**Background**
We build and run automated car parks in city buildings. We need the machine that fetches and stores the cars: a floor-running parking stacker crane for an aisle with bays on both sides. One crane serves one aisle, and we will build 20 a year.

**Goals**
- Carry any car up to 2,300 kg and 5,300 x 1,900 x 1,550 mm, with 100 mm of ground clearance or more, with no driver aboard.
- Serve three levels, 2,300 mm apart, on both sides of the aisle.
- Reach bays over 14 m along the aisle.
- From the entry bay, fetch a car from the farthest bay and hand it over within 150 s.
- No single failure in suspension, drive or brake may drop the platform, and a car must not roll off it.
- Fitters work on the platform. Guard its long sides to ISO 14122-3.

**Constraints**
- The aisle is 24 m long, with 9.5 m of clear height. The bay sills face each other 5,750 mm apart, and the lowest lies 1,610 mm above the aisle floor. We fit out the bays to the designer's drawings.
- The supply is 380 V, 50 Hz, three-phase, with 26.2 kW of installed drive power.
- The slab allows 20 t for crane and track without a car.
- The machine stands indoors without heating, at 0 to 40 °C, under cars that drip water and road salt.
- The works cost of crane and track should stay under EUR 120,000.

## Design

**What has to be lifted, and where**

The car lies across the aisle, so that it can leave endways to either side. I allow 2.9 t for carriage and deck and 1.2 t for the part that enters the bay. With a 2.3 t car, 6.4 t hangs from the hoist. The first two masses are estimates, to be weighed.

**1. One crane with both columns behind the car**

A fixed lift with a shuttle on each level would need four machines in place of one, which the cost aim rules out. Columns before and behind the car would carry the deck without overhang, but need a second mast. I put two columns 3.0 m apart on one side and hang the deck in front. Its centre lies 1,620 mm ahead of the columns' faces and the front wheels 1,950 mm ahead, so the load stays inside the wheelbase.

**2. A comb takes the car by its tyres**

Pallets would be simpler to move, but every exchange then has to deal with an empty pallet, and 150 s leaves no time for that. A self-driven carrier therefore runs into the bay under the car and raises a comb of 40 steel fingers between the bay's own fingers.
- Fingers are 45 mm bar at 150 mm pitch, which leaves gaps of 105 mm.
- Worst finger: a heavy front tyre that stands on one finger alone puts 6.8 kN on it, 300 mm from the spine. 6,800 x 300 / 8,950 mm³ = 228 MPa, in S355.
- The comb's highest screws stand 77 mm above the foot of the tyres, which leaves 23 mm under the lowest car.
- Half a car and half the aisle make 2,650 + 2,875 = 5,525 mm. The carrier travels 5,800 mm.

**3. Half a turn of a crank lifts the comb**

Four cranks with 55 mm throw give a 110 mm stroke and stand at dead centre at both ends. Car and comb (0.6 t) need 2,900 x 9.81 x 0.055 = 1.56 kN m. The 2.2 kW gearmotor gives 14.7 x 192 x 0.7 = 1.98 kN m, and a stroke takes 4 s.

**4. All four carrier axles pull**

The carrier crosses a gap at each sill. With one driven axle it could stall when that axle is over the gap, so three chains link all four. The 1.5 kW drive gives 171 N m, or 2.3 kN at the 150 mm wheels. Rolling 3.5 t at 2% takes 0.7 kN.

**5. Chains and a partial counterweight**

A rope drum would need room for its width. Four 24B-1 roller chains run over sprockets to a counterweight behind the mast. With the carrier centred, each bears 15.7 kN against a breaking load of 160 kN. If one of a pair breaks, its twin bears 31 kN.

The counterweight is 4.4 t: three 50 mm plates (3.8 t) in a casing. Balancing the full 6.4 t would add 2 t. Crane and track may already weigh 19 t, so that could break the slab's limit of 20 t. The hoist must lift the difference, 2.0 t or 19.6 kN. The 18.5 kW motor at 32:1 gives 120 x 32 x 0.95 / 0.128 = 28.5 kN at 37 m/min. Gearing for 60 m/min would leave about 17.5 kN, too little.

The hoist sits on the top beam, since the height allows it. The beam lies between the two chain runs, so their twisting moments nearly cancel when a car is aboard.

**6. A mast that may lean, and bolts that put it right**

Car and carrier hang 1.53 m ahead of the chains: 3,500 x 9.81 x 1.53 = 52.5 kN m, or 26 kN m a column. The columns are 200 x 400 x 10 mm box. This adds only 22 MPa of stress, but over 6 m it leans them 26e6 x 6,000² / (2 x 210,000 x 2.33e8) = 10 mm. A mast stiff enough to ignore this would need much deeper columns.

Instead, an actuator at each end of the deck pushes a tapered 50 mm bolt into a socket in the sill. Its 22 mm nose finds a socket 14 mm out of line. The same stroke lowers a pawl that otherwise blocks the carrier, so a car can't roll off an undocked deck.

**7. Guiding and catching the carriage**

Eight main rollers in two sets, 1,760 mm apart, run on guides of 450 HB wear steel. Car and carrier load each working roller with 52.5 / 1.76 / 2 = 15 kN, and the carriage's own overhang adds to that. Two spring-applied rail brakes of 40 kN each grip the same guides. Together they exceed the 63 kN that would hang on them with every chain gone. A code tape reader trips them at 750 mm/s.

**8. Travel**

Four 315 mm wheels of 42CrMo4 run on two rails. One 4 kW gearmotor drives the rear pair through cardan shafts, which take up what the welded chassis strays. It gives 26.5 x 35 x 0.94 / 0.1575 = 5.5 kN at 41 m/min. Crane and car, about 18 t, need 1.8 kN to roll at 1%. Rollers on a centre rail steer the crane, and hooks reach under the rail heads.

**9. Power to things that move**
- Crane: an enclosed five-pole conductor rail beside the track.
- Carriage: four hanging loops, with power on the right and signals on the left.
- Carrier: a spring reel under the deck, with 9 m of cable.
- Hoist: its power cable rises inside the right column, its encoder cable inside the left.

The wheel bearings are sealed, and the cabinet's door has a gasket, because of the dripping cars.

**Making 20 a year**

The cost aim and the volume rule out castings and dies of our own.
- Chassis, columns and frames: mostly sawn box, channel and flat bar, welded. The top beam is built from plate. Columns use a 6 m bar with a 757 mm length butt welded on. Most closed boxes get an 8 mm vent.
- Plates: laser-cut up to 25 mm, plasma-cut at 30 and 50 mm.
- Hoist and carrier shafts: ground bar used as sold, with keyways.
- Wheels, axles, housings, hubs: turned; wheel bores and treads are ground.
- Bought: gearmotors, bearings, track rollers, chains, rail brakes, actuators, reel, electrics.
- Weldments are painted. Shims, eccentric roller studs and oversize holes take up their errors.

**Assembly and service**
1. Anchor and clip the track; mount the conductor rail.
2. Roll the pressed wheel sets into the chassis, fit the travel drive, and set the chassis on the rails.
3. Stand the mast on shims, plumb it, bolt it, then ream and dowel its feet.
4. Prop counterweight and carriage at the mast; fit rear rollers, rail brakes, deck and railings.
5. Bolt on the top beam, add the hoist, hang the chains and equalise them.
6. Set carrier and comb on the deck, mount the cabinet, lay the cables, test the brakes.

With the chassis jacked up, a wheel set rolls out again once its guard, end plate and bearing housings are off, and on the driven pair the cardan shaft and its coupling too. Jack screws draw the carrier's chains taut.

**Check against the brief**
- 2,300 kg: to be tested. Hoist, mast and comb drive carry it by calculation, and the fingers carry it at rest. But their welds at the spine can see those 228 MPa again and again, so their fatigue life must be worked out before release; a load test must prove the welded frames.
- Car size: met. The deck is 5,500 mm long, the fingers span 1,900 mm, and nothing stands over the car.
- Three levels: met, 4,600 mm of lift from the lowest sill at 1,610 mm, with 60 mm to the buffer at each end.
- 14 m of bays: met, over 16 m inside the limit flags.
- Drawings for the bays: open, since the model has no bay yet. They must give its tracks, fingers, sill sockets and the flags that centre the carrier.
- 150 s: to be tested. Two trips of 14 m take 41 s and two exchanges 67 s, so 108 s before acceleration and slow running near the ends.
- No fall, no roll-off: to be tested. By calculation the rail brakes hold the full load, and the pawls block the carrier on an undocked deck.
- Guarding: the long sides comply in their dimensions; strength is to be tested. The standard asks for 75 to 120 mm between two railing panels, so that no hand is trapped. Rails as long as the toe boards, which stand 30 mm apart, would miss that by 45 mm. Rails and end posts therefore stop 45 mm short of the deck's middle, which leaves 2 x 45 = 90 mm. The handrail, 1.44 m above the floor, and the openings between the bars, under 400 mm, comply too.
- Aisle: met. Width 5,700 mm, so 25 mm at each sill; length 22.0 m with the deck's overhang; height 8.63 m at the aerial with the deck on its upper buffer.
- Supply and 26.2 kW: met by the four gearmotors (4 + 18.5 + 1.5 + 2.2). The small 24 V dock actuators run only while travel and lift stand still.
- 20 t: to be weighed. The budget is 16.7 t, but an estimate from the pieces comes nearer 19 t.
- Damp, salt and 0 to 40 °C: to be tested.
- EUR 120,000: not costed. Stock sections, cut plate and bought drives serve it, but all pieces have to be priced before release.

A weak spot that I don't accept: the deck's ends are open toward the bays, and a fitter can fall there. Guarding the ends is a need that the design misses. Before release, each end needs a lift-out guardrail, and the safety relay must hold the carrier still until both are stowed clear of its path. Three things have to be worked out:
- sockets and toe boards that fit round the tracks, ramps and docks;
- a stowage that holds the guardrails fast in the 240 mm between fingers and railing;
- the switches that tell the relay that both are stowed.

The model still lacks these guardrails and this interlock.

The end stops stay open too. They count on the safety relay having slowed the crane to 0.3 m/s; if the relay or its one slow switch fails, the crane can arrive at up to 41 m/min. Either buffers and stop posts must be sized for that speed, or a second, independent device must slow the crane.

Weak spots that I accept:
- The mast with its cable posts is 4.6 m wide and needs special transport.
- A box bar on the top beam, beneath the cross shaft, carries nothing.

design.py (build123d, millimetres) builds the pieces and their assembly, and ends with product, the parts list, where each made piece names the folder of its shop programs. Part 1 of 7:

FILE: design.py
"""Floor-rail stacker crane for an automated car park: travel, lift, transfer and comb lift.

x runs across the aisle, y along it and z up; the columns' front faces lie in y = 0.
"""
import math
from functools import cache
from types import SimpleNamespace

from build123d import *


X, Y, Z = Vector(1, 0, 0), Vector(0, 1, 0), Vector(0, 0, 1)
SIDES = (-1, 1)
CORNERS = [(sx, sy) for sx in SIDES for sy in SIDES]
RISING = (Align.CENTER, Align.CENTER, Align.MIN)
SINKING = (Align.CENTER, Align.CENTER, Align.MAX)

# ---- Standards ----
S235, S355, C45, CRMO = "mild steel S235", "structural steel S355", "steel C45", "alloy steel 42CrMo4"
SHAFTING, WEAR, BRONZE, POM = "hardened shaft steel", "wear steel 450 HB", "phosphor bronze", "acetal (POM)"
PITCH = {3: 0.5, 5: 0.8, 6: 1, 8: 1.25, 10: 1.5, 12: 1.75, 14: 2, 16: 2, 20: 2.5, 24: 3}  # ISO 261, coarse
HEXAGON = {5: (8, 3.5, 4.7), 8: (13, 5.3, 6.8), 10: (16, 6.4, 8.4), 12: (18, 7.5, 10.8), 14: (21, 8.8, 12.8), 16: (24, 10, 14.8),
           20: (30, 12.5, 18), 24: (36, 15, 21.5), 30: (46, 18.7, 24)}  # ISO 4017 and 4032: flats, head, nut
WASHER, LOCK_NUT = {8: (8.4, 16, 1.6), 12: (13, 30, 6), 24: (25, 44, 4)}, 12  # ISO 7089, and DIN 7349 for M12; the height of ISO 4035 M24
SOCKET = {3: (5.5, 2.5), 5: (8.5, 4)}  # ISO 4762: head, key
BUTTON = (10.5, 3.3, 4)  # ISO 7380 M6: head, its height, key
CLEAR = {3: 3.2, 5: 5.5, 6: 6.6, 8: 9, 10: 11, 12: 13.5, 14: 16, 16: 17.5, 20: 22, 24: 25}  # ISO 273
KEYS = {35: (10, 8, 5, 3.3), 50: (14, 9, 5.5, 3.8), 60: (18, 11, 7, 4.4), 90: (25, 14, 9, 5.4),
        100: (28, 16, 10, 6.4)}  # DIN 6885 by shaft: width, height, depth in the shaft, depth in the hub
VENT = 8  # in every hollow that welding shuts
PLAY = 0.05  # between a loaded roller and its rail
SIDE_PLAY = 0.5  # at the rollers that only keep a body from wandering
SLIP = 0.1  # in a keyed hub that slides on ground bar, which is used as it is sold
BEND_RADIUS = 1.5  # inside, in thicknesses
EDGE_BREAK = 0.4  # ground on the open edges that a hand meets, on pieces that are too large to tumble
RELIEF = (3, 0.5)  # the undercut where a seat meets its shoulder: width, depth

# ---- Track ----
GAUGE = 3000
TRACK_START, TRACK_LENGTH = -17900, 21000  # the ends of the aisle
TRACK_END = TRACK_START + TRACK_LENGTH
SOLE, SOLE_T, SOLE_PITCH = (300, 120), 20, 700
BASE_T = 15  # of the other plates on the floor
RAIL_H, RAIL_HEAD, RAIL_FOOT, RAIL_WEB = 134, 68, 114, 13  # 38 kg/m rail
RAIL_TOP, RAIL_LENGTHS = SOLE_T + RAIL_H, 4
CLIP_X = 82
CENTRE_RAIL, CENTRE_LENGTHS = (200, 120, 6), 4  # in four lengths to suit the saw
CENTRE_LUG, CENTRE_LUG_PITCH, LUG_ANCHOR_X = (320, 100), 1000, 130
STOP_POST, STOP_HEIGHT, STOP_BASE, STOP_SET_BACK = (200, 200, 8), 450, (360, 300), 55
STOP_ANCHORS = [(s * 145, y) for s in SIDES for y in (-110, 0, 110)]
LASER_TARGET = (440, 240, 6)
CONDUCTOR_X, CONDUCTOR_Z, CONDUCTOR = -1790, 90, (70, 160)
CONDUCTOR_WALL, CONDUCTOR_SLOT, HANGER = 8, 10, (25, 60)
BRACKET, BRACKET_LENGTH, BRACKET_PITCH = (90, 150, BASE_T), 80, 2100
BRACKET_BOLT_Z, BRACKET_ANCHOR = 105, 55
FEED_Y = -8100
SLOW_CAM, SLOW_CAM_X, SLOW_CAM_PITCH = (30, 8), 1255, 550
LONG_CAM, SHORT_CAM = (-15700, 7), (-1000, 3)  # middle and brackets; each holds the slow switch right up to the buffers
COLLECTOR_X, COLLECTOR_Y, COLLECTOR_TOP, COLLECTOR_BOLTS = -1710, 1000, 370, [(0, -35), (0, 35)]
END_FLAG_X, END_FLAG_Y = 385, (-17300, -950)

# ---- Chassis ----
CHASSIS_Y, WHEELBASE = -100, 3700
WHEEL_D, WHEEL_W, WHEEL_BORE = 315, 110, 90
AXLE_Z = RAIL_TOP + WHEEL_D / 2
CHASSIS_TOP, CHASSIS_BOTTOM = 540, 175
SIDE_BEAM, WHEEL_ROOM = (200, 350, 12), 190
SIDE_BEAM_Z = CHASSIS_TOP - SIDE_BEAM[1] / 2
CHEEK_T, CHEEK_NOSE, CHEEK_TAIL, CHEEK_SLOT, CHEEK_THREAD = 20, 220, 470, 144, 30
CHEEK_OUT = SIDE_BEAM[0] / 2 + CHEEK_T
WHEEL_BEARING = (80, 140, 40)  # sealed spherical roller bearing BS2-2216
BEARING_FLOAT, HOUSING_SHIM = 0.4, 2.5  # the shims, 0.5 to 4 thick, are chosen for each welded box to leave this float behind each outer ring
AXLE_SHOULDER, AXLE_COLLAR, AXLE_PRESS, JOURNAL_PRESS, AXLE_KEY = 73, 100, 0.08, 0.03, 90
SEAL, SEAL_GRIP = (70, 90, 10), (0.4, 0.3)  # DIN 3760; what its lip and its jacket are squeezed
DRIVE_D, DRIVE_SHOULDER, DRIVE_KEY = 60, 160, 80
HOUSING_D, HOUSING_SPIGOT, HOUSING_FLANGE, HOUSING_T = 170, 169.8, 230, 15
HOUSING_BOLTS = [(sz * 91, sy * 42) for sz, sy in CORNERS]  # upright, then along the aisle
HOUSING_SEAT = CHEEK_OUT + HOUSING_SHIM
COUPLING_D, COUPLING_HUB, COUPLING_L, COUPLING_T = 160, 95, 100, 20
COUPLING_SCREW_Z = 30
GEAR_SHAFT_L, COUPLING_SLIDE = 510, 7  # over its couplings, which slide back so far to let the cardan shafts in
CARDAN = SimpleNamespace(flange=150, thick=12, pcd=130, bolts=8, pilot=90, pilot_l=2.5, tube=70)  # flange ISO 7646 size 150
CARDAN_L = GAUGE / 2 - DRIVE_SHOULDER - COUPLING_L - GEAR_SHAFT_L / 2
GUARD_W, GUARD_Z, GUARD_T, GUARD_BACK = 330, (165, 450), 8, 80
GUARD_BOLT_Z = (207, 420)
GUARD_BOLTS = [(sx * (CHEEK_OUT - CHEEK_T / 2), z) for sx in SIDES for z in GUARD_BOLT_Z]
BUFFER_D, BUFFER_L, BUFFER_Z, BUFFER_STUD = 150, 100, 340, (12, 24)
HOOK, HOOK_LENGTH, HOOK_Y, HOOK_Z, HOOK_BOLT_Z, HOOK_BOLT_Y = (100, 200, 12), 140, 1250, 98, 255, 35
CROSS_BEAM, CROSS_Y, CROSS_Z = (200, 180, 6), (-1600, 1400), 295
MIDDLE_BEAM = (200, 180, 12)
CROSS_LENGTH = GAUGE - 2 * CHEEK_OUT
CROSS_TOP, CROSS_BOTTOM = CROSS_Z + CROSS_BEAM[1] / 2, CROSS_Z - CROSS_BEAM[1] / 2
APRON_T, APRON_TOP, APRON_WAIST = 10, 435, 500
GUIDE_BOX_W, GUIDE_BOX_L, GUIDE_BOX_T, GUIDE_BOX_Z = 660, 228, 12, 115
SHELF_Z, SHELF_T, SPACER_T = 142, 25, 12
END_SWITCH_Z, SLOW_SWITCH_Z, SWITCH_PLATE = 135, 190, (140, 100, 6)
# Each guide roller is set to its rail by turning the eccentric neck of its stud, 1.5 mm or 1 mm either way; the neck is drawn on the axis
BIG_ROLLER = SimpleNamespace(d=90, width=35, stud=30, length=63, collar=47, neck=(35, 29), thread=32)  # NUKRE90
CARRIER_ROLLER = SimpleNamespace(d=62, width=28, stud=24, length=49, collar=38, neck=(28, 22), thread=25)  # NUKRE62
CAM_ROLLER = SimpleNamespace(d=62, width=28, stud=24, length=49, collar=38, neck=None, thread=25)  # NUKR62
FLOOR_ROLLER_X = CENTRE_RAIL[0] / 2 + BIG_ROLLER.d / 2 + SIDE_PLAY
BEARER, BEARER_LENGTH, BEARER_Y = (80, 80, 8), 3100, 115
TRAY, TRAY_Y, TRAY_FLOOR = (200, 50, 3), 790, 400
LASER_X, LASER_Z = -1060, 520
WEIGHT_BUFFER_X = 700

# ---- Mast ----
COLUMN, COLUMN_X = (200, 400, 10), 1500
MAST_Y = COLUMN[1] / 2
COLUMN_IN, COLUMN_OUT = COLUMN_X - COLUMN[0] / 2, COLUMN_X + COLUMN[0] / 2
FOOT, FOOT_T = (360, 640), 30
FOOT_HOLE, FOOT_SHIM = 30, 3  # each foot shifts 3 either way on its bolts, and stands on two shims that are chosen to plumb the mast
FOOT_BOLTS = [(sx * x, sy * y) for x, y in ((140, 95), (140, 270), (47, 270)) for sx, sy in CORNERS]
FOOT_DOWELS, DOWEL = [(-140, -182), (140, 182)], (20, 60)  # reamed through foot and seat together once the mast is plumb and bolted
COLUMN_FOOT, COLUMN_TOP = CHASSIS_TOP + 2 * FOOT_T + FOOT_SHIM, 7360
COLUMN_L = 6000  # a short length is butt welded on below
STUB_L = COLUMN_TOP - COLUMN_FOOT - COLUMN_L
TIE, TIE_Y, TIE_Z = (200, 200, 5), 300, [1140 + 1200 * k for k in range(6)]
KNEE, KNEE_LAP = (140, 55, 10), 60
STRIP, GUIDE, GUIDE_L, GUIDE_FOOT = (40, 80), (60, 80), 3330, 640  # each guide in two lengths
GUIDE_Z = [GUIDE_FOOT + GUIDE_L * (k + 0.5) for k in range(2)]
STRIP_L = 2 * GUIDE_L / 3  # the middle one of three strips bridges the guide's joint, which is dowelled and ground flush
GUIDE_SCREW_Y, GUIDE_SCREW_PITCH, GUIDE_SCREW_L, GUIDE_SINK = 20, 370, 80, 33.6  # ISO 10642 M16
GUIDE_SCREW_Z, STRIP_SCREW_Z = ([GUIDE_SCREW_PITCH * (k + 0.5) - length / 2 for k in range(round(length / GUIDE_SCREW_PITCH))] for length in (GUIDE_L, STRIP_L))
GUIDE_DOWEL_DEPTH = DOWEL[1] / 2 + 3
GUIDE_TIP = COLUMN_OUT + STRIP[0] + GUIDE[0]
TAPE, TAPE_Y, TAPE_Z = (0.5, 30), 40, (1680, 6580)  # the code tape that the height sensor reads, on the left column
WEIGHT_GUIDE, WEIGHT_GUIDE_X, WEIGHT_GUIDE_L, WEIGHT_GUIDE_FOOT = (70, 70, 8), 876, 3220, 800
WEIGHT_GUIDE_Y = TIE_Y + TIE[0] / 2 + WEIGHT_GUIDE[1]
HEAD_PLATE, HEAD_T, HEAD_X, PAD_OUT = (350, 520), 20, 1465, 1800
HEAD_BOLTS = [(x, sy * 230) for x in (-125, 0, 125) for sy in SIDES]
TOP_BUFFER = (1720, 40)
COLUMN_ENTRY_X, COLUMN_ENTRY_Z, LEAD_HOLE = 45, (720, 7200), 12  # the cables rise inside the columns
POST_X, POST_ARM, POST_ARM_ROOT = 2140, (80, 80, 4), 1450
POST_HEAD, POST_HEAD_Z, POST_FOOT = (330, 200, 150), 4290, 780
TROUGH = {-1: (100, 50, 4), 1: (200, 80, 4)}  # signals on the left, power on the right
LOOP_FIXED_Y, LOOP_FALL_Y, LOOP_MOVING_Y, LOOP_PITCH = 365, 240, 65, 60
LOOP_D, HOIST_CABLE_D, ENCODER_CABLE_D, REEL_CABLE_D = 14, 22, 8, 18
GLAND, HEAD_GLAND, GROMMET_HOLE, GROMMET_GRIP, GROMMET_BORE, ENTRY_T = 25, 32, 40, 0.4, 30, 5

# ---- Top beam and hoist ----
BEAM_L, BEAM_W, BEAM_H, FLANGE_T, WEB_T = 3500, 300, 300, 12, 10
BEAM_FOOT = COLUMN_TOP + 2 * HEAD_T
BEAM_TOP = BEAM_FOOT + BEAM_H
HOIST_CHAIN = SimpleNamespace(pitch=38.1, roller=25.4, inside=25.4, link=37.9, pin=14.63, width=53.4, plate=33.4, tooth=24, teeth=21)  # ISO 606 24B-1
HOIST_R = round(HOIST_CHAIN.pitch / 2 / math.sin(math.pi / HOIST_CHAIN.teeth), 1)
CHAIN_X, CHAIN_GAP, CHAIN_Y = 1135, 64, -90
CHAINS_X = [s * CHAIN_X + t * CHAIN_GAP / 2 for s, t in CORNERS]
HOIST_Y = CHAIN_Y + HOIST_R
IDLER_PITCHES, HANGING_LINKS = 11, 6  # between the two shafts, and drawn below each
IDLER_Y = HOIST_Y + IDLER_PITCHES * HOIST_CHAIN.pitch
PLUMMER = SimpleNamespace(high=125, long=410, foot=120, foot_t=45, bolts=350, wide=175, sleeve=77, round=115, boss=120)  # SN 522 with sleeve H 322
PLUMMER_X, SLEEVE_GRIP = 195, 0.04  # the adapter sleeves are drawn tight
BLOCKS_X = [s * CHAIN_X + t * PLUMMER_X for s, t in CORNERS]
OUTRIGGER, OUTRIGGER_L, SEAT_T = (120, 80, 8), 860, 30
OUTRIGGER_Y = (HOIST_Y + IDLER_Y) / 2
HOIST_Z = BEAM_TOP + OUTRIGGER[1] + SEAT_T + PLUMMER.high
HOIST_D, HOIST_KEY, GEAR_KEY, SHAFT_END, SHAFT_GAP = 100, 100, 180, 1425, 5
SPROCKET_HUB, SPROCKET_TIP = 160, 276
SPROCKET_L, SPROCKET_SCREW_Z = 95, 35
SLEEVE_D, SLEEVE_L, SLEEVE_X, SLEEVE_SCREW = 150, 240, (-560, 440), 60
HOIST_GEAR_X = 665
BED, BED_X = (80, 140, 5), (-460, 560)
KEEPER, KEEPER_POST, KEEPER_TOP, KEEPER_POST_L = (140, 80, 8), (33.7, 4), (440, 140, 12), 110

# ---- Counterweight ----
WEIGHT_W, WEIGHT_H, WEIGHT_TOP, WEIGHT_FACE = 2150, 1600, 6900, 8
WEIGHT_Y, WEIGHT_Z = IDLER_Y + HOIST_R, WEIGHT_TOP - WEIGHT_H / 2
FILL, FILL_T, FILLS, WEIGHT_BAR = (2080, 1550), 50, 3, 15
WEIGHT_ROOM = FILLS * FILL_T
WEIGHT_FRONT = WEIGHT_Y - WEIGHT_ROOM / 2 - WEIGHT_FACE
FILL_Z = WEIGHT_TOP - WEIGHT_H + WEIGHT_BAR + FILL[1] / 2
NYLON_D, NYLON_GROOVE, NYLON_W, NYLON_BORE = 130, 110, 40, 40
GROOVE_W = WEIGHT_GUIDE[2] + 2 * SIDE_PLAY
NYLON_X = WEIGHT_GUIDE_X - WEIGHT_GUIDE[0] - NYLON_GROOVE / 2 - SIDE_PLAY
NYLON_Y, NYLON_Z = WEIGHT_GUIDE_Y - WEIGHT_GUIDE[2] / 2, (5740, 6700)
WEIGHT_PINS = [(s * NYLON_X, z) for s in SIDES for z in NYLON_Z]
PIN_COLLAR = WEIGHT_FRONT - NYLON_Y - NYLON_W / 2 - 0.5
PIN_SHANK, PIN_THREAD, PIN_JOURNAL, ROLLER_WASHER = 198, 45, NYLON_W + 1, (70, 5)
PIN_HOLE, PIN_ROOM = 28, 65  # in casing and fill: each pin is set to its guide before its nut is drawn
SHOE, SHOE_GAP, SHOE_Z = (45, 20, 20), 4, (5560, 6860)  # lap, finger, thickness; they keep the weight on its guides if a roller fails
WEIGHT_EYE = (160, 130, 60)
LUG_T, WEIGHT_LUG_X, LUG_GUSSET = 25, (875, 1225), (100, 190, 12)
ANCHOR_D, ANCHOR_EYE, ANCHOR_HEAD, ANCHOR_FLAT, ANCHOR_FLAT_END, ANCHOR_L, ANCHOR_THREAD = 45, 20, 50, 37, 25, 233, 166
ANCHOR_RISE, ANCHOR_SPRING, ANCHOR_DISCS, END_LINKS = 95, (50, 49), 14, 3
# The top nut draws an anchor's discs from 49.7 free to 49, at 3 kN, and that is all that the cell of a slack chain reads.
# A chain's pull lifts the nut 1.5 to 3 off its lug; the anchors are drawn without it
LOAD_CELL = (25, 60, 25)  # bore, outside, height

# ---- Carriage and deck ----
LEVEL_PITCH, LEVELS = 2300, 3
UPRIGHT, UPRIGHT_X, UPRIGHT_Y, UPRIGHT_Z = (200, 300, 8), 1830, -200, (500, 2620)
UPRIGHT_IN, UPRIGHT_OUT = UPRIGHT_X - UPRIGHT[0] / 2, UPRIGHT_X + UPRIGHT[0] / 2
UPRIGHT_FRONT, UPRIGHT_BACK = UPRIGHT_Y - UPRIGHT[1] / 2, UPRIGHT_Y + UPRIGHT[1] / 2
ROLLER_Z, ROLLER_PLATE_T, ROLLER_PLATE_H, ROLLER_PLATE_Y = (760, 2520), 25, 200, (-330, 350)
ROLLER_Y = GUIDE[1] / 2 + BIG_ROLLER.d / 2 + (PLAY + SIDE_PLAY) / 2
ROLLER_SHIFT = (SIDE_PLAY - PLAY) / 2  # the deck leans on the lower front and the upper rear rollers; those opposite are set clear
SIDE_ROLLER_X, SIDE_ROLLER_RISE, SIDE_LUG_Y, SIDE_LUG_W = GUIDE_TIP + BIG_ROLLER.d / 2 + SIDE_PLAY, 165, 206, 110
RAIL_BRAKE_Z, CALIPER, CALIPER_FLANGE, BRAKE_PLATE_H = 1800, (220, 180), (300, 22), 320
RAIL_BRAKE_BOLTS = [(sy * 80, sz * 125) for sy, sz in CORNERS]
JAW_X, JAW_PAD, JAW_STEM, JAW_GAP = -54, (46, 12, 140), (30, 40, 100), 2
JUNCTION_Z, DECK_STOP_Z, CLAMP_PLATE_Z, DECK_EARTH_Z = 1950, 2350, 1400, 1700
FLAG_Y, FLAG_Z, LIMIT_FLAG_H, FINAL_FLAG_H, SWITCH_BEYOND = -69, 1560, 120, 70, 70  # they trip 10 and 35 past an end level, the buffer meets at 60
ARM, ARM_Z, ARM_TIP, CAP_T = (150, 200, 8), 1210, -2880, 6
ARM_TOP = ARM_Z + ARM[1] / 2
DOUBLER = (180, 900, 15)  # spreads the root of an arm to the upright's side walls
ARM_ROOT = UPRIGHT_FRONT - DOUBLER[2]
WEB, WEB_ANGLE, WEB_FLANGE = (1935, 20, 10), 16.5, (150, 10, 2000)  # the web's length, its depth at the tip, its thickness
WEB_RISE = math.tan(math.radians(WEB_ANGLE))
WEB_DEPTH = WEB[1] + WEB[0] * WEB_RISE
FRAME_BEAM, FRAME_BEAM_Y = (100, 200, 5), (-2740, -1620)
ANCHOR_BEAM, ANCHOR_BEAM_Y, CARRIAGE_LUG = (200, 200, 8), -240, (200, 280)
LOW_BEAM, LOW_BEAM_Y, LOW_BEAM_Z = (150, 150, 6), -245, 775
DECK_L, DECK_W, DECK_Y, DECK_TOP, DECK_END_T = 5500, 2520, -1620, 1610, 6
DECK_BEAM_L = DECK_L - 2 * DECK_END_T
EDGE, DECK_PAD, TRACK_BEAM = (200, 75, 6), (100, 60, 5), (100, 200, 5)
EDGE_Y, DECK_Z = DECK_W / 2 - EDGE[1], DECK_TOP - EDGE[0] / 2
TRACK, TRACK_Y, TRACK_L = (100, 60, 8), 448, 5400
RAMP, RAMP_DROP, FLARE, FLARE_ANGLE = (150, 130), 4, (148, 12), 6  # each end of a track leads the carrier in, from 4 below and 15 aside
FLARE_NOTCH = 30  # in the walkway
TRACK_BEAM_Y = TRACK_Y - TRACK_BEAM[0] / 2
TRACK_TOP = DECK_TOP + TRACK[2]
DECK_FOOT, DECK_BOLT_X, DECK_BOLT_HOLE = (250, 80, 12), 100, 18  # the deck is bolted to the arms, and shifts 3 either way on its bolts
DECK_BOLTS, PAD_Y = [(s * DECK_BOLT_X, 0) for s in SIDES], (TRACK_BEAM_Y, 1210)
PAD_H = DECK_TOP - EDGE[0] - ARM_TOP - 2 * DECK_FOOT[2]
JOIST, JOIST_X, FLOOR_T = (60, 100, 5), [900 * k for k in range(-2, 3)], 3
WELL_W = 2 * (TRACK_Y - TRACK[0])
PANEL_L, PANEL_X, RAILING_TOP, BAR_Z = 2650, 1370, 3050, (2250, 2650)  # two panels' rails end 90 apart, so that no hand is trapped
TOE_LAP = 30  # the toe boards reach so much farther toward the deck's middle
POST, HAND_RAIL, BAR, TOE_H, TOE_T = (40, 40, 3), (40, 40, 2), (25, 25, 2), 230, 3
POST_PITCH = (PANEL_L - POST[0]) / 4
POSTS = [POST_PITCH * k for k in range(-2, 3)]
RAILING_FOOT, RAILING_BOLT_X = (90, 70, 12), 45
RAILING_FEET = [(PANEL_X + x, -1 if x >= 0 else 1) for x in POSTS]  # each post's place, and the way that its foot points
RAILING_BOLT_Y = DECK_W / 2 - TOE_T - RAILING_FOOT[1] / 2
RAILING_BOLTS = [(x + way * RAILING_BOLT_X, RAILING_BOLT_Y) for x, way in RAILING_FEET]
POST_L = RAILING_TOP - HAND_RAIL[1] - DECK_TOP - FLOOR_T - RAILING_FOOT[2]
AERIAL, AERIAL_TOP = (26.9, 2.6), 3970
PHOTOCELL_Z, PHOTOCELL_PLATE, SCANNER_X, SCANNER_PLATE = 1660, (150, 190), 2580, (90, 130)
REEL_X, REEL_Z, REEL_D, REEL_W, REEL_CORE = 2350, 1280, 570, 200, 440
REEL_PLATE, REEL_BOLTS = (300, 460, 15), [(sx * 95, sz * 95) for sx, sz in CORNERS]
REEL_FACE = TRACK_Y - TRACK_BEAM[0] - REEL_PLATE[2]
HORN_R, HORN_LIP, HORN_MOUTH, HORN_X = 110, 15, 30, REEL_X + (REEL_CORE + REEL_CABLE_D) / 2  # the cable leaves to either side over a horn

# ---- Docks ----
# At each end of the deck a tapered bolt enters a socket in the bay's sill and holds the two tracks in line while the car crosses.
# The same stroke lowers the pawl that keeps the carrier on the deck. x counts from the deck's middle, y and z from the bolt's axis.
DOCK_Y, DOCK_Z, DOCK_STROKE = 175, 1460, 100
DOCK_TOP, DOCK_FACE, DOCK_PLATE, DOCK_WEB_T, DOCK_NOTCH = DECK_TOP - DOCK_Z, 2840, (220, 15), 12, (220, 30)
DOCK_BARREL, DOCK_BUSH = (52, 80, 200), (50.1, 55, 40)  # bore, outside, length; the bush to ISO 3547
DOCK_BOLT, DOCK_NOSE, DOCK_SOCKET, DOCK_PIN, DOCK_PIN_Z = (50, 490), (22, 40), (32, 50), (16, 80), 30
DOCK_WEB_X, DOCK_BOLT_X = DOCK_FACE - DOCK_BARREL[2], DOCK_FACE - DOCK_BOLT[1]
ACTUATOR = SimpleNamespace(tube=60, long=470, rod=30, collar=(40, 20), nose=20, motor=70, motor_l=190, drop=70, flange=(120, 150, 10),
                           bolts=[(s * 48, z) for s in SIDES for z in (25, -95)], newtons=6800, speed=18)
ACTUATOR_PLATE = (140, 270, 12)
ACTUATOR_X = JOIST_X[-1] + JOIST[0] / 2 + ACTUATOR_PLATE[2]
PAWL_X, PAWL_Y, PAWL_Z = DOCK_BOLT_X + DOCK_PIN_Z + DOCK_STROKE / 2, -41, 100
PAWL_T, PAWL_HUB, PAWL_LEVER, PAWL_HEAD = 20, 35, 50, [(35, 0), (35, 38), (-50, 150), (-85, 150), (-85, 85), (-35, 0)]
PAWL_SWING = 2 * math.degrees(math.atan(DOCK_STROKE / 2 / PAWL_Z))
PAWL_SLOT, PAWL_OPENING = (106, 16, 16.5), (-180, 36, 25)  # the slot's middle from the pivot, its run and width; the opening in the floor
PAWL_GAP, PAWL_CHEEK, PAWL_REST = PAWL_T + 1, (105, 15), 40
PAWL_SPAN = PAWL_GAP + 2 * PAWL_CHEEK[1]
PAWL_SCREW = SimpleNamespace(d=20, long=50, thread=(16, 22), head=(30, 14), key=10)  # ISO 7379

# ---- Carrier and comb ----
REACH, STROKE = 5800, 110
CARRIER_WHEEL_D, CARRIER_WHEEL_W, CARRIER_WHEEL_Y = 150, 60, 390
AXLE_CHAIN = SimpleNamespace(pitch=19.05, roller=12.07, inside=11.68, link=15.6, pin=5.72, width=24, plate=16.1, tooth=11.1, teeth=16,
                             span=60, tip=105, hub=65, long=35)  # ISO 606 12B-1; span: pitches between the shafts
AXLE_CHAINS_Y = (-140, -200, -140)  # three chains drive all four axles, so that those that bear the carrier on a step or a gap pull it
CARRIER_AXLE_X = [(k - 1.5) * AXLE_CHAIN.span * AXLE_CHAIN.pitch for k in range(4)]
CARRIER_AXLE_D, WHEEL_KEY = 35, 50
CARRIER_AXLE_Z, CARRIER_AXLE_END = TRACK_TOP + CARRIER_WHEEL_D / 2, CARRIER_WHEEL_Y + CARRIER_WHEEL_W / 2
CARRIER_L, CARRIER_IN, CARRIER_T, CARRIER_Z = 3960, 293, 15, (1635, 1855)
CARRIER_OUT = CARRIER_IN + CARRIER_T
AXLE_UNIT = SimpleNamespace(bore=35, bolts=[(-65, 0), (65, 0)], hub=90, flange=16, housing=34, high=44.4)  # UCFL207
CAM_UNIT = SimpleNamespace(bore=50, bolts=[(sx * 55.5, sy * 55.5) for sx, sy in CORNERS], hub=112, flange=16, housing=40, high=54.6)  # UCF210
UNIT_EAR = 16  # round each bolt of a bearing unit
AXLE_TAKE_UP, CAM_TAKE_UP = (-40, -20, 0, 20), (-25, 0)  # how far jack screws push each shaft's bearings along their slots to draw the chains taut
TAKE_UP_SLOT, NUT_PLATE_T, JACK_SCREW, JACK_LUG, JACK_RISE, JACK_GAP = 15, 12, (12, 60), (25, 40, 15), 11, 2
BULKHEAD_T, CABLE_NOTCH, CARRIER_BUFFER, CARRIER_BUFFER_Z = 10, (60, 20), (80, 80), 1680
REEL_ANCHOR_X, HORN_FOOT, HORN_CHEEK_T = -75, 1633, 6  # the reel's cable rises between two more horns to a gland
HORNS_L = HORN_MOUTH + 2 * (HORN_R + HORN_LIP)
BRACE, BRACE_TOP = (50, 50, 4), 1716
BRACE_X = (-1050, *(REEL_ANCHOR_X + s * (HORNS_L + BRACE[0]) / 2 for s in SIDES), 800)
CHAIN_TRACK, CHAIN_TRACK_X = (20, 8), (-1150, 1000)  # keeps the cam chain's lower run off the axles
CHAIN_PAN = (3640, 190, 3)  # keeps the axle chains off the deck
GUIDE_PIN_X, GUIDE_PIN_D, GUIDE_PIN_L = 1905, 50, 255
BUSH_D, BUSH_L, BUSH_FLANGE, BUSH_FLANGE_T, BUSH_BOLT, BUSH_SHELF = 70, 110, 120, 10, 47, (140, 12)
BUSH_PLAY, BUSH_SHIFT = 0.6, 1.5  # each bush is set to its pin before its bolts are drawn
GRUB, GRUB_IN, CAM_SCREW_Z, AXLE_SCREW_Z = 8, 5.2, 45, 20
BOX_TRAY_Z, BOX_TRAY_L, HOME_LEAD_X, CARRIER_EARTH_Y = 1700, 220, -130, 240
BOX_TRAY_X = BRACE_X[1] - (BRACE[0] + BOX_TRAY_L) / 2
SIDE_BRACKET_X, SIDE_BRACKET_Z, SIDE_BRACKET = 1930, 1676, (80, 140, 25)  # they pass over the tracks
CARRIER_ROLLER_Y = TRACK_Y - TRACK[2] - CARRIER_ROLLER.d / 2 - SIDE_PLAY
COMB_SWITCH_X, COMB_SWITCH_Z, HOME_SWITCH_Z, HOME_FLAG = -900, (1690, 1780), 1662, (100, 30, 15)
HOME_SWITCH_X = (-250, 0, 250)  # the middle one centres the carrier on a flag in deck or bay; the others slow it before, and stop an overrun
COMB_L, SPINE, SPINE_Y, SPINE_FOOT = 4100, (100, 120, 6), 500, 1910
SPINE_IN, SPINE_TOP = SPINE_Y - SPINE[0] / 2, SPINE_FOOT + SPINE[1]
FINGER_D, FINGER_PITCH, FINGER_Y = 45, 150, (453, 950)
FINGER_Z, FINGER_HOLE = SPINE_FOOT + 35, FINGER_D + 0.25  # each finger passes through both walls of its spine, and is welded in both
REAR_AXLE, FRONT_AXLE = -1040, 1580
FINGER_X = [x + FINGER_PITCH * (k + 0.5) for x, ks in ((REAR_AXLE, range(-6, 7)), (FRONT_AXLE, range(-4, 3))) for k in ks]
COMB_BAR, COMB_BAR_X = (100, 25), (-GUIDE_PIN_X, COMB_SWITCH_X, 300, 1620, GUIDE_PIN_X)
COVER_W, COVER_T, COVER_SCREWS = 1040, 2, (-925, 0, 925)
COVER_HOLE = 7  # ISO 273 coarse for M6
CAM_PAD, CAM_PAD_X, THROW = (120, 100, 25), -40, STROKE / 2
CAM_CHAIN = SimpleNamespace(**{**vars(HOIST_CHAIN), "teeth": 10}, span=71, y=-245, tip=138, hub=80, long=110)
CAM_X = [-1300 + k * CAM_CHAIN.span * CAM_CHAIN.pitch for k in range(2)]  # the gearmotor turns the front shaft, which bears the car's engine
CAM_Z = SPINE_FOOT - CAM_PAD[2] - CAM_ROLLER.d / 2 - THROW
CAM_D, CAM_END, CRANK_D, CRANK_T, CRANK_HUB, CRANK_KEY, CRANK_PRESS = 50, SPINE_IN - 3, 160, 50, (80, 84), 80, 0.05

# ---- Gearmotors: the case about its hollow shaft, the motor's size, the ratio and the torque at the motor ----
TRAVEL = SimpleNamespace(bore=DRIVE_D, wide=230, back=130, front=220, below=130, above=130, offset=0, parallel=False, bolt=16,
                         bolts=[(sx * 85, sy * 85) for sx, sy in CORNERS], motor=220, stack=300, shaft=28, ratio=35, torque=26.5)
HOIST = SimpleNamespace(bore=HOIST_D, wide=190, back=200, front=480, below=205, above=205, offset=290, parallel=True, bolt=20,
                        bolts=[(x, sy * 140) for x in (-140, 400) for sy in SIDES], motor=350, stack=560, shaft=48, ratio=32, torque=120)
TRANSFER = SimpleNamespace(bore=CARRIER_AXLE_D, wide=190, back=80, front=130, below=68, above=125, offset=35, parallel=False, bolt=12,
                           bolts=[(-55, 95), (105, 95), (105, -35)], motor=175, stack=220, shaft=24, ratio=18, torque=10.1)
COMB = SimpleNamespace(bore=CAM_D, wide=210, back=130, front=200, below=135, above=115, offset=0, parallel=False, bolt=12,
                       bolts=[(sx * 100, y) for sx in SIDES for y in (-100, 30)], motor=195, stack=250, shaft=28, ratio=192, torque=14.7)
TORQUE_PLATE_T = 20

# ---- Electrics: width, height and depth of each unit, but width, depth and height of the cabinet ----
EAR_T, EAR_OUT = 4, 10
SWITCH, PHOTOCELL, LASER, JUNCTION, STOP_BOX = (40, 100, 40), (90, 90, 90), (70, 80, 110), (200, 300, 120), (68, 68, 53)
HEIGHT_SENSOR, SCANNER, MAIN_SWITCH, MAIN_SWITCH_Z, SWITCH_PAD = (50, 100, 60), (80, 80, 70), (160, 240, 110), 1400, (120, 300, 10)
CABINET, CABINET_X, CABINET_Y, CABINET_T, CABINET_FRAME_T = (1000, 350, 1200), 700, 1055, 2, 8
CABINET_FOOT = CHASSIS_TOP + BEARER[1]
CABINET_Z = CABINET_FOOT + ENTRY_T + CABINET[2] / 2
CABINET_BOLTS = [(sx * 450, sy * BEARER_Y) for sx, sy in CORNERS]
CABINET_ENTRIES = [-350 + 100 * k for k in range(8)]
DOOR, DOOR_OPENING, DOOR_GAP, DOOR_SWING = (972, 1200, 2), (900, 1140), 6.2, 120
DOOR_RIB, DOOR_RIBS, GASKET, GASKET_AT = (20, 20, 2), (800, 1120), (15, 9), (950, 1184)  # sections, and the outside of their frames
HINGE = SimpleNamespace(d=14, long=80, pin=8, lift=29, ring=1, rib=(4, 28), z=450)  # weld-on hinge
LOCK = SimpleNamespace(d=19, flats=16, long=16, head=(23, 2.5), plug=13, nut=(22, 3), cam=(35, 16, 2), lap=8, z=350)  # cam lock
LOCKS_AT = [(DOOR_OPENING[0] / 2 + LOCK.lap - LOCK.cam[0], s * LOCK.z) for s in SIDES]
HINGE_X, DOOR_STOP = -(DOOR[0] + HINGE.d) / 2, (30, 60, 8)
GRILLE, GRILLE_CUT, GRILLE_Z, FAN_D, FAN_DEPTH, FILTER_DEPTH = 340, 292, 360, 260, 110, 30
GRILLE_SCREWS = [(sx * 160, sy * 160) for sx, sy in CORNERS]
PANEL, PANEL_RAIL, PANEL_BOLTS = (880, 1080, 5), (30, 20), [(sx * 420, sz * 510) for sx, sz in CORNERS]
PANEL_FACE = CABINET_Y - CABINET[1] / 2 + CABINET_T + PANEL_RAIL[1] + PANEL[2]
DEVICES = {  # size, then the places on the panel
    "Hoist inverter": ((250, 400, 220), [(270, 280)]),
    "Travel inverter": ((140, 260, 170), [(40, 350)]),
    "Carrier inverter": ((110, 200, 150), [(-130, 380), (-290, 380)]),
    "Main breaker": ((105, 160, 90), [(340, -180)]),
    "Branch breakers": ((220, 90, 75), [(0, 90)]),
    "Contactor": ((75, 125, 120), [(215, -180), (115, -180)]),
    "Power supply": ((65, 125, 115), [(15, -180)]),
    "Safety relay": ((110, 100, 115), [(-95, -180)]),
    "Controller": ((220, 90, 86), [(-260, 70)]),
    "Terminal rail": ((740, 50, 50), [(0, -420)]),
}
BOARD, BOARD_AT, BOARD_STANDOFF = (160, 100, 2), (-260, -180), 10
BOARD_HOLES = [*((sx * 75, sy * 45) for sx, sy in CORNERS), *((s * 33, -45) for s in SIDES)]
BRAKE_VOLTS, BRAKE_AMPS = 24, {"Travel": 2, "Hoist": 4, "Transfer": 1.3, "Comb": 1.5, "Rails": 4}
RESISTOR = (240, 600, 160)
EARTH_STUD_L, FLOOR_EARTH, DOOR_EARTH, CHASSIS_EARTH_X = 25, (420, 40), (-330, -200), 820
UNDER_CABINET, TRAY_EXIT, CARRIER_LANE_Z = 490, 1290, 1765  # the cables' ways

# ---- The saloon: x, half width, bottom and top over the tyres' foot ----
TYRE_D, TYRE_W, RIM_D, CAR_TRACK = 596, 195, 400, 1480
CAR_AXLE_Z = FINGER_Z + math.sqrt(((TYRE_D + FINGER_D) / 2) ** 2 - (FINGER_PITCH / 2) ** 2)
CAR_BODY = [(-2010, 560, 400, 800), (-1950, 740, 320, 1030), (-1750, 820, 280, 1090), (-1350, 855, 190, 1090), (-700, 860, 130, 1030),
            (200, 860, 130, 990), (1100, 860, 130, 980), (1650, 850, 140, 930), (2100, 800, 150, 820), (2360, 690, 160, 700), (2470, 480, 230, 560)]
CAR_WAIST = (780, 720)
CAR_CABIN = [(-1650, 640, 1040), (-1300, 610, 1230), (-850, 570, 1430), (-300, 560, 1495), (150, 560, 1480), (500, 580, 1410), (950, 640, 1180), (1450, 690, 920)]
CAR_WINDOWS = [[(-850, 1080), (-80, 1030), (-80, 1385), (-450, 1380), (-720, 1300)], [(20, 1025), (980, 1010), (430, 1320), (20, 1385)]]
CAR_SCREENS = [[(-1560, 1050), (-950, 1340), (-950, 1500), (-1560, 1500)], [(560, 1330), (1300, 950), (1300, 1500), (560, 1500)]]


# ==== Places ====

def laid(x, y, z, x_way, y_way):
    """A place with the piece's own X and Y along the ways given."""
    return Location(Plane((x, y, z), x_dir=x_way, z_dir=x_way.cross(y_way)))


def across(x, y, z, side=1):
    """A plate that faces along the aisle, or a bar that runs along it."""
    return laid(x, y, z, side * X, Z)


def along(x, y, z, side=1):
    """A plate that faces a bay, or a bar that runs across the aisle."""
    return laid(x, y, z, side * Y, Z)


def pointing(x, y, z, way):
    """A place with the piece's own Z along the way given."""
    return Location(Plane((x, y, z), x_dir=Y if way.X else X, z_dir=way))


def circle_of(pcd, count=4):
    return [(pcd / 2 * math.cos(a), pcd / 2 * math.sin(a)) for a in (math.tau * (k + 0.5) / count for k in range(count))]


def mirrored(half):
    """A whole outline from its right half."""
    return [*half, *((-x, y) for x, y in reversed(half) if x)]


def oblong(x0, x1, y0, y1):
    return [(x0, y0), (x1, y0), (x1, y1), (x0, y1)]


def centred(w, h):
    return oblong(-w / 2, w / 2, -h / 2, h / 2)


def ears(unit, x=0, y=0, lying=False):
    """The two screws of an electric unit whose middle lies at x, y."""
    out = unit[1] / 2 + EAR_OUT
    return [(x + s * out, y) if lying else (x, y + s * out) for s in SIDES]


def wheel_y(end):
    return CHASSIS_Y + end * WHEELBASE / 2


def stations(pitch):
    """Even places along the whole track."""
    return [TRACK_START + pitch * (k + 0.5) for k in range(round(TRACK_LENGTH / pitch))]


# ==== Shapes that many pieces share ====

def plate(outline, thick, holes=(), slots=(), corner=0, edge=0):
    """A flat plate about z = 0. holes: diameter and places; slots: length, width and places; edge: the chamfer round both faces."""
    with BuildPart() as piece:
        with BuildSketch(Plane.XY.offset(-thick / 2)) as face:
            Polygon(*outline, align=None)
            if corner:
                fillet(face.vertices(), corner)
            for d, places in holes:
                with Locations(*places):
                    Circle(d / 2, mode=Mode.SUBTRACT)
            for length, width, places in slots:
                with Locations(*places):
                    SlotOverall(length, width, mode=Mode.SUBTRACT)
        extrude(amount=thick, dir=Z)
        if edge:
            chamfer([rim for side in piece.faces().filter_by(Plane.XY) for rim in side.outer_wire().edges()], edge)
    return piece.part


def disc(d, thick, holes):
    with BuildPart() as piece:
        with BuildSketch(Plane.XY.offset(-thick / 2)):
            Circle(d / 2)
            for hole, places in holes:
                with Locations(*places):
                    Circle(hole / 2, mode=Mode.SUBTRACT)
        extrude(amount=thick)
    return piece.part


def sawn(kind, size, length, holes=(), keyways=()):
    """A length of stock along Z, about z = 0. holes: diameter, mouth, outward way, depth; keyways: middle, length."""
    with BuildPart() as piece:
        with BuildSketch(Plane.XY.offset(-length / 2)):
            if kind == "box":
                w, h, wall = size
                RectangleRounded(w, h, 2 * wall)
                RectangleRounded(w - 2 * wall, h - 2 * wall, wall, mode=Mode.SUBTRACT)
            elif kind == "angle":
                w, h, wall = size
                Polygon((0, 0), (w, 0), (w, wall), (wall, wall), (wall, h), (0, h), align=None)
            elif kind == "channel":
                w, h, wall = size
                Polygon(*mirrored([(w / 2, 0), (w / 2, h), (w / 2 - wall, h), (w / 2 - wall, wall)]), align=None)
            elif kind == "rect":
                Rectangle(*size)
            else:
                Circle(size[0] / 2)
                if kind == "tube":
                    Circle(size[0] / 2 - size[1], mode=Mode.SUBTRACT)
        extrude(amount=length)
        for d, mouth, way, depth in holes:
            with Locations(pointing(*mouth, way)):
                Cylinder(d / 2, depth, align=SINKING, mode=Mode.SUBTRACT)
        for z, key in keyways:
            extrude(keyway(size[0], z, key), amount=size[0] / 2, mode=Mode.SUBTRACT)
    return piece.part


def wall_holes(d, section, way, places):
    """Holes through the wall of a box section that looks along way; places: across that wall, and along the bar."""
    w, h, wall = section
    return [(d, (way.X * w / 2, u, z) if way.X else (u, way.Y * h / 2, z), way, wall) for u, z in places]


def vent(section):
    return wall_holes(VENT, section, -Y, [(0, 0)])


def keyway(shaft, z, length):
    """The floor of a DIN 6885 keyway on the +X side of a shaft."""
    width, _, depth, _ = KEYS[shaft]
    with BuildSketch(Plane.YZ.offset(shaft / 2 - depth)) as floor:
        with Locations((0, z)):
            SlotOverall(length, width, rotation=90)
    return floor.sketch


def hub_keyway(bore):
    """The section of a DIN 6885 keyway on the +X side of a bore."""
    width, _, _, depth = KEYS[bore]
    with BuildSketch() as section:
        Rectangle(bore / 2 + depth, width, align=(Align.MIN, Align.CENTER))
    return section.sketch


def turned(profile, keyed=0, holes=(), keyways=()):
    """A piece round about Z from its half section (radius, z). keyed: the bore that has a keyway; keyways: shaft, middle, length."""
    with BuildPart() as piece:
        with BuildSketch(Plane.XZ):
            Polygon(*profile, align=None)
        revolve(axis=Axis.Z)
        if keyed:
            extrude(hub_keyway(keyed), amount=max(abs(z) for _, z in profile), both=True, mode=Mode.SUBTRACT)
        for d, mouth, way, depth in holes:
            with Locations(pointing(*mouth, way)):
                Cylinder(d / 2, depth, align=SINKING, mode=Mode.SUBTRACT)
        for shaft, z, length in keyways:
            extrude(keyway(shaft, z, length), amount=shaft / 2, mode=Mode.SUBTRACT)
    return piece.part


def ring(bore, d, z0, z1, edge=0):
    """The half section of a plain ring, with its four edges chamfered."""
    a, b = bore / 2, d / 2
    if not edge:
        return oblong(a, b, z0, z1)
    return [(a + edge, z0), (b - edge, z0), (b, z0 + edge), (b, z1 - edge), (b - edge, z1), (a + edge, z1), (a, z1 - edge), (a, z0 + edge)]


def shoulders(profile, seats):
    """Where outer rounds of these diameters end at a shoulder: the corner's number, and the way from it along the round."""
    corners = enumerate(zip(profile[-1:] + profile[:-1], profile, profile[1:] + profile[:1]))
    return [(k, math.copysign(1, seat[1] - z)) for k, (before, (r, z), after) in corners for seat, face in ((before, after), (after, before))
            if 2 * r in seats and seat[0] == r and face[1] == z and face[0] > r]


def relieved(profile, seats):
    """A half section with an undercut at each of these shoulders."""
    (width, depth), points = RELIEF, list(profile)
    for k, way in reversed(shoulders(profile, seats)):
        r, z = profile[k]
        undercut = [(r, z + way * width), (r - depth, z + way * width), (r - depth, z)]
        points[k:k + 1] = undercut if profile[k - 1][0] == r else undercut[::-1]
    return points


def folded(width, height, length, thick, holes=()):
    """Sheet on z = 0 with a leg bent up at both ends of its width."""
    radius = BEND_RADIUS * thick
    with BuildPart() as piece:
        with BuildSketch(Plane.XZ.offset(-length / 2)) as section:
            Rectangle(width, thick, align=(Align.CENTER, Align.MIN))
            with Locations(*((s * (width - thick) / 2, 0) for s in SIDES)):
                Rectangle(thick, height, align=(Align.CENTER, Align.MIN))
            for x, y, r in ((width / 2 - thick, thick, radius), (width / 2, 0, radius + thick)):
                fillet([v for v in section.vertices() for s in SIDES if abs(v.X - s * x) + abs(v.Y - y) < 1e-6], r)
        extrude(amount=length)
        for d, places in holes:
            with Locations(*places):
                Cylinder(d / 2, thick, align=RISING, mode=Mode.SUBTRACT)
    return piece.part


def gusset(width, height, thick):
    return plate([(0, 0), (width, 0), (width, thick), (thick, height), (0, height)], thick)


def sprocket_gap(chain, tip):
    """The points of one tooth gap about +X: tip, seat's end, root, seat's end, tip; then the seat's and the flank's radius."""
    step = math.tau / chain.teeth
    pitch_r, seat = chain.pitch / 2 / math.sin(step / 2), chain.roller / 2 + 0.3
    flank, pin, after = chain.pitch - seat, Vector(pitch_r, 0), Vector(pitch_r * math.cos(step), pitch_r * math.sin(step))
    end = pin + (after - pin) * (seat / chain.pitch)
    turn = step - math.acos((pitch_r ** 2 + tip ** 2 / 4 - flank ** 2) / (pitch_r * tip))
    top = Vector(math.cos(turn), math.sin(turn)) * (tip / 2)
    return [Vector(top.X, -top.Y), Vector(end.X, -end.Y), Vector(pitch_r - seat, 0), end, top], seat, flank


def sprocket(profile, chain, tip, bore, holes=()):
    """A turned blank with its teeth about z = 0 and a keyed bore."""
    (a, b, root, c, d), _, flank = sprocket_gap(chain, tip)
    blank = turned(profile, keyed=bore, holes=holes)
    with BuildPart() as piece:
        add(blank)
        with BuildSketch(mode=Mode.PRIVATE) as gap:
            with BuildLine():
                RadiusArc(a, b, -flank)
                ThreePointArc(b, root, c)
                RadiusArc(c, d, -flank)
                Polyline(d, d + 10 * X, a + 10 * X, a)
            make_face()
        with BuildSketch():
            with PolarLocations(0, chain.teeth):
                add(gap.sketch)
        extrude(amount=chain.tooth, both=True, mode=Mode.SUBTRACT)
    return piece.part


# ==== Standard parts ====

@cache
def make_bolt(d, length):
    flats, high, _ = HEXAGON[d]
    with BuildPart() as bolt:
        with BuildSketch():
            RegularPolygon(flats / 2, 6, major_radius=False)
        extrude(amount=high)
        Cylinder(d / 2, length, align=SINKING)
    return bolt.part


@cache
def make_nut(d, high=None):
    flats, high = HEXAGON[d][0], high or HEXAGON[d][2]
    with BuildPart() as nut:
        with BuildSketch():
            RegularPolygon(flats / 2, 6, major_radius=False)
            Circle(d / 2, mode=Mode.SUBTRACT)
        extrude(amount=high)
    return nut.part


def make_washer(d):
    bore, outside, thick = WASHER[d]
    return turned(ring(bore, outside, 0, thick))


def make_earth_stud():
    """An M8 weld stud on z = 0, with the two nuts that clamp a cable's lug."""
    flats, _, high = HEXAGON[8]
    with BuildPart() as stud:
        Cylinder(10, 3, align=RISING)
        Cylinder(4, EARTH_STUD_L, align=RISING)
        with BuildSketch(Plane.XY.offset(3), Plane.XY.offset(high + 6)):
            RegularPolygon(flats / 2, 6, major_radius=False)
        extrude(amount=high)
    return stud.part


@cache
def make_cap_screw(d, length):
    head, key = SOCKET[d]
    with BuildPart() as screw:
        Cylinder(head / 2, d, align=RISING)
        Cylinder(d / 2, length, align=SINKING)
        with BuildSketch(Plane.XY.offset(d)):
            RegularPolygon(key / 2, 6, major_radius=False)
        extrude(amount=-0.55 * d, mode=Mode.SUBTRACT)
    return screw.part


def make_button_screw():
    head, high, key = BUTTON
    with BuildPart() as screw:
        with BuildSketch(Plane.XZ):
            with BuildLine():
                Polyline((0.2 * head, high), (0, high), (0, -10), (3, -10), (3, 0), (head / 2, 0), (head / 2, 0.5))
                RadiusArc((head / 2, 0.5), (0.2 * head, high), -0.5 * head)
            make_face()
        revolve(axis=Axis.Z)
        with BuildSketch(Plane.XY.offset(high)):
            RegularPolygon(key / 2, 6, major_radius=False)
        extrude(amount=-2, mode=Mode.SUBTRACT)
    return screw.part


def make_shoulder_screw():
    """The shoulder's end lies on z = 0, and the thread points to -z."""
    s = PAWL_SCREW
    shoulder, top = (s.d - PLAY) / 2, s.long + s.head[1]
    blank = turned([(0, -s.thread[1]), (s.thread[0] / 2, -s.thread[1]), (s.thread[0] / 2, 0), (shoulder, 0), (shoulder, s.long), (s.head[0] / 2, s.long), (s.head[0] / 2, top), (0, top)])
    with BuildPart() as screw:
        add(blank)
        with BuildSketch(Plane.XY.offset(top)):
            RegularPolygon(s.key / 2, 6, major_radius=False)
        extrude(amount=-9, mode=Mode.SUBTRACT)
    return screw.part


def make_guide_screw():
    head = GUIDE_SINK / 2
    blank = turned([(0, -GUIDE_SCREW_L), (7, -GUIDE_SCREW_L), (8, 1 - GUIDE_SCREW_L), (8, 8 - head), (head, 0), (0, 0)])
    with BuildPart() as screw:
        add(blank)
        with BuildSketch():
            RegularPolygon(5, 6, major_radius=False)
        extrude(amount=-5, mode=Mode.SUBTRACT)
    return screw.part


def make_set_screw(d, length):
    with BuildPart() as screw:
        Cylinder(d / 2, length, align=SINKING)
        chamfer(screw.edges().sort_by(Axis.Z)[0], 0.6)
        with BuildSketch():
            RegularPolygon(d / 4, 6, major_radius=False)
        extrude(amount=-0.6 * d, mode=Mode.SUBTRACT)
    return screw.part


def make_dowel(d, length):
    lead = d / 10
    return turned([(0, 0), (d / 2 - lead, 0), (d / 2, lead), (d / 2, length - lead), (d / 2 - lead, length), (0, length)])


def make_key(shaft, length):
    """DIN 6885 A, drawn where it lies in a shaft along Z."""
    with BuildPart() as key:
        extrude(keyway(shaft, 0, length), amount=KEYS[shaft][1])
    return key.part


def inner_race(bore, d, ridge, z0, z1, middle, width):
    """The turning half of a bearing: a ring, with a ridge for its rolling elements."""
    return [(bore / 2, z0), (d / 2, z0), (d / 2, middle - width / 2), (ridge / 2, middle - width / 2),
            (ridge / 2, middle + width / 2), (d / 2, middle + width / 2), (d / 2, z1), (bore / 2, z1)]


def race_room(d, ridge, z0, z1, middle, width):
    """The room that the fixed half leaves for it."""
    return turned(inner_race(0, d + 0.1, ridge + 0.1, z0, z1, middle, width + 0.1))

def make_roller_stud(r):
    """A stud-type track roller bears on z = 0; its stud points to +z."""
    foot = -r.width - 2
    race = inner_race(0, r.collar, r.collar + 10, foot, 0, foot / 2, r.width - 10)
    neck = [(r.neck[0] / 2, 0), (r.neck[0] / 2, r.neck[1]), (r.stud / 2, r.neck[1])] if r.neck else [(r.stud / 2, 0)]
    stud = turned([*race[:-1], *neck, (r.stud / 2, r.length), (0, r.length)])
    with BuildPart() as piece:
        add(stud)
        with BuildSketch(Plane.XY.offset(foot)):
            RegularPolygon(7, 6, major_radius=False)
        extrude(amount=8, mode=Mode.SUBTRACT)
    return piece.part


def make_roller_ring(r):
    room = race_room(r.collar, r.collar + 10, -r.width - 2, 0, -r.width / 2 - 1, r.width - 10)
    with BuildPart() as piece:
        with Locations((0, 0, -1)):
            Cylinder(r.d / 2, r.width, align=SINKING)
        chamfer(piece.edges().filter_by(GeomType.CIRCLE), 1)
        add(room, mode=Mode.SUBTRACT)
    return piece.part


def make_unit_housing(u):
    """A flanged bearing unit seats on z = 0."""
    room = race_room(u.bore + 12, u.bore + 34, 0, u.high, u.housing - 15, 18)
    with BuildPart() as piece:
        with BuildSketch():
            with Locations(*u.bolts):
                Circle(UNIT_EAR)
            Circle(u.hub / 2)
            make_hull()
            with Locations(*u.bolts):
                Circle(CLEAR[14] / 2, mode=Mode.SUBTRACT)
        extrude(amount=u.flange)
        Cylinder(u.hub / 2 - 2, u.housing, align=RISING)
        add(room, mode=Mode.SUBTRACT)
    return piece.part


def make_unit_ring(u):
    return turned(inner_race(u.bore, u.bore + 12, u.bore + 34, 3, u.high, u.housing - 15, 18), holes=[(GRUB, (0, u.bore / 2 + 6, u.high - GRUB_IN), Y, 12)])


def make_buffer(d=BUFFER_D, long=BUFFER_L, edge=20):
    """Cellular polyurethane on a steel plate with a threaded stud."""
    r, (stud, length) = d / 2, BUFFER_STUD
    return turned([(0, -length), (stud / 2, -length), (stud / 2, 0), (r, 0), (r, long - edge), (r - edge, long), (0, long)])


def make_grommet():
    """A push-in bush; its flange lies on z = 0."""
    bore, r, foot = GROMMET_BORE / 2, (GROMMET_HOLE + GROMMET_GRIP) / 2, -COLUMN[2] - 1
    return turned([(bore, foot), (r - 1, foot), (r, foot + 1), (r, 0), (r + 4, 0), (r + 4, 3), (bore + 1, 3), (bore, 2)])


def make_gland(thread, cable):
    """Grips a hanging cable; its thread points to -z."""
    with BuildPart() as gland:
        with BuildSketch():
            RegularPolygon(thread / 2 + 2.5, 6, major_radius=False)
        extrude(amount=5)
        Cylinder(thread / 2 + 1.5, 27, align=RISING)
        fillet(gland.edges().sort_by(Axis.Z)[-1], 5)
        Cylinder(thread / 2, 9, align=SINKING)
        Cylinder(cable / 2 + 0.1, 60, mode=Mode.SUBTRACT)
    return gland.part


def make_electric_unit(unit):
    """A housed unit on z = 0, with an ear for an M5 screw at each end and a raised front."""
    w, h, d = unit
    with BuildPart() as piece:
        with BuildSketch():
            RectangleRounded(min(w - 10, 60), h + 4 * EAR_OUT, 4)
            with Locations(*ears(unit)):
                Circle(CLEAR[5] / 2, mode=Mode.SUBTRACT)
        extrude(amount=EAR_T)
        with BuildSketch():
            RectangleRounded(w, h, 4)
        extrude(amount=d - 4)
        with BuildSketch():
            RectangleRounded(w - 12, 0.6 * h, 3)
        extrude(amount=d)
    return piece.part


def make_stop_button():
    z = STOP_BOX[2]
    return turned([(0, z), (14, z), (14, z + 20), (20, z + 20), (20, z + 33), (14, z + 39), (0, z + 39)])


def make_switch_handle():
    """The main switch's handle, with three holes for padlocks."""
    with BuildPart() as handle:
        with Locations((0, 0, MAIN_SWITCH[2])):
            Cylinder(35, 12, align=RISING)
            Box(16, 86, 36, align=RISING)
        with Locations(*((0, y, MAIN_SWITCH[2] + 25) for y in (-26, 0, 26))):
            Cylinder(4.5, 16, rotation=(0, 90, 0), mode=Mode.SUBTRACT)
    return handle.part


def make_laser_lens():
    z = LASER[2]
    return turned([(0, z), (24, z), (24, z + 6), (16, z + 14), (0, z + 16)])


def chain_links(chain, pins, inner):
    """Every other link of a roller chain whose pins lie in the XY plane."""
    wide, gap = (chain.link, chain.inside) if inner else (chain.width - 4, chain.link + 0.4)
    ends = [(s * chain.pitch / 2, 0) for s in SIDES]
    with BuildPart() as link:
        with BuildSketch(Plane.XY.offset(gap / 2), Plane.XY.offset(-wide / 2)):
            SlotCenterToCenter(chain.pitch, chain.plate if inner else 0.9 * chain.plate)
        extrude(amount=(wide - gap) / 2)
        with Locations(*ends):
            Cylinder(chain.roller / 2 if inner else chain.pin / 2, gap if inner else chain.width)
            if inner:
                Cylinder(chain.pin / 2 + 0.05, wide, mode=Mode.SUBTRACT)
    places = [Location((p + q) / 2, (0, 0, math.degrees(math.atan2(q.Y - p.Y, q.X - p.X)))) for p, q in zip(pins, pins[1:])]
    return [link.part.solid().moved(at) for at in places[inner::2]]


def roller_chain(chain, pins):
    return Compound(chain_links(chain, pins, False) + chain_links(chain, pins, True))


def chain_loop(chain):
    """A chain round two like sprockets, the first at the origin and the second along +X."""
    far, top, half = Vector(chain.span * chain.pitch, 0), Vector(0, chain.pitch / 2 / math.sin(math.pi / chain.teeth)), chain.teeth // 2
    run = [top + k * chain.pitch * X for k in range(chain.span)] + [far + top.rotate(Axis.Z, -180 * k / half) for k in range(half)]
    return roller_chain(chain, [*run, *(far - p for p in run), run[0]])


def hub_sprocket_profile(chain, shaft):
    """Teeth about z = 0, and the hub toward +Z."""
    bore, hub, tip, half = (shaft + SLIP) / 2, chain.hub / 2, chain.tip / 2, chain.tooth / 2
    end, taper, thin = chain.long - half, round(chain.pitch / 3), round(chain.tooth / 8)
    return [(bore + 1, -half), (tip - taper, -half), (tip, thin - half), (tip, half - thin), (tip - taper, half), (hub, half),
            (hub, end - 1), (hub - 1, end), (bore + 1, end), (bore, end - 1), (bore, 1 - half)]
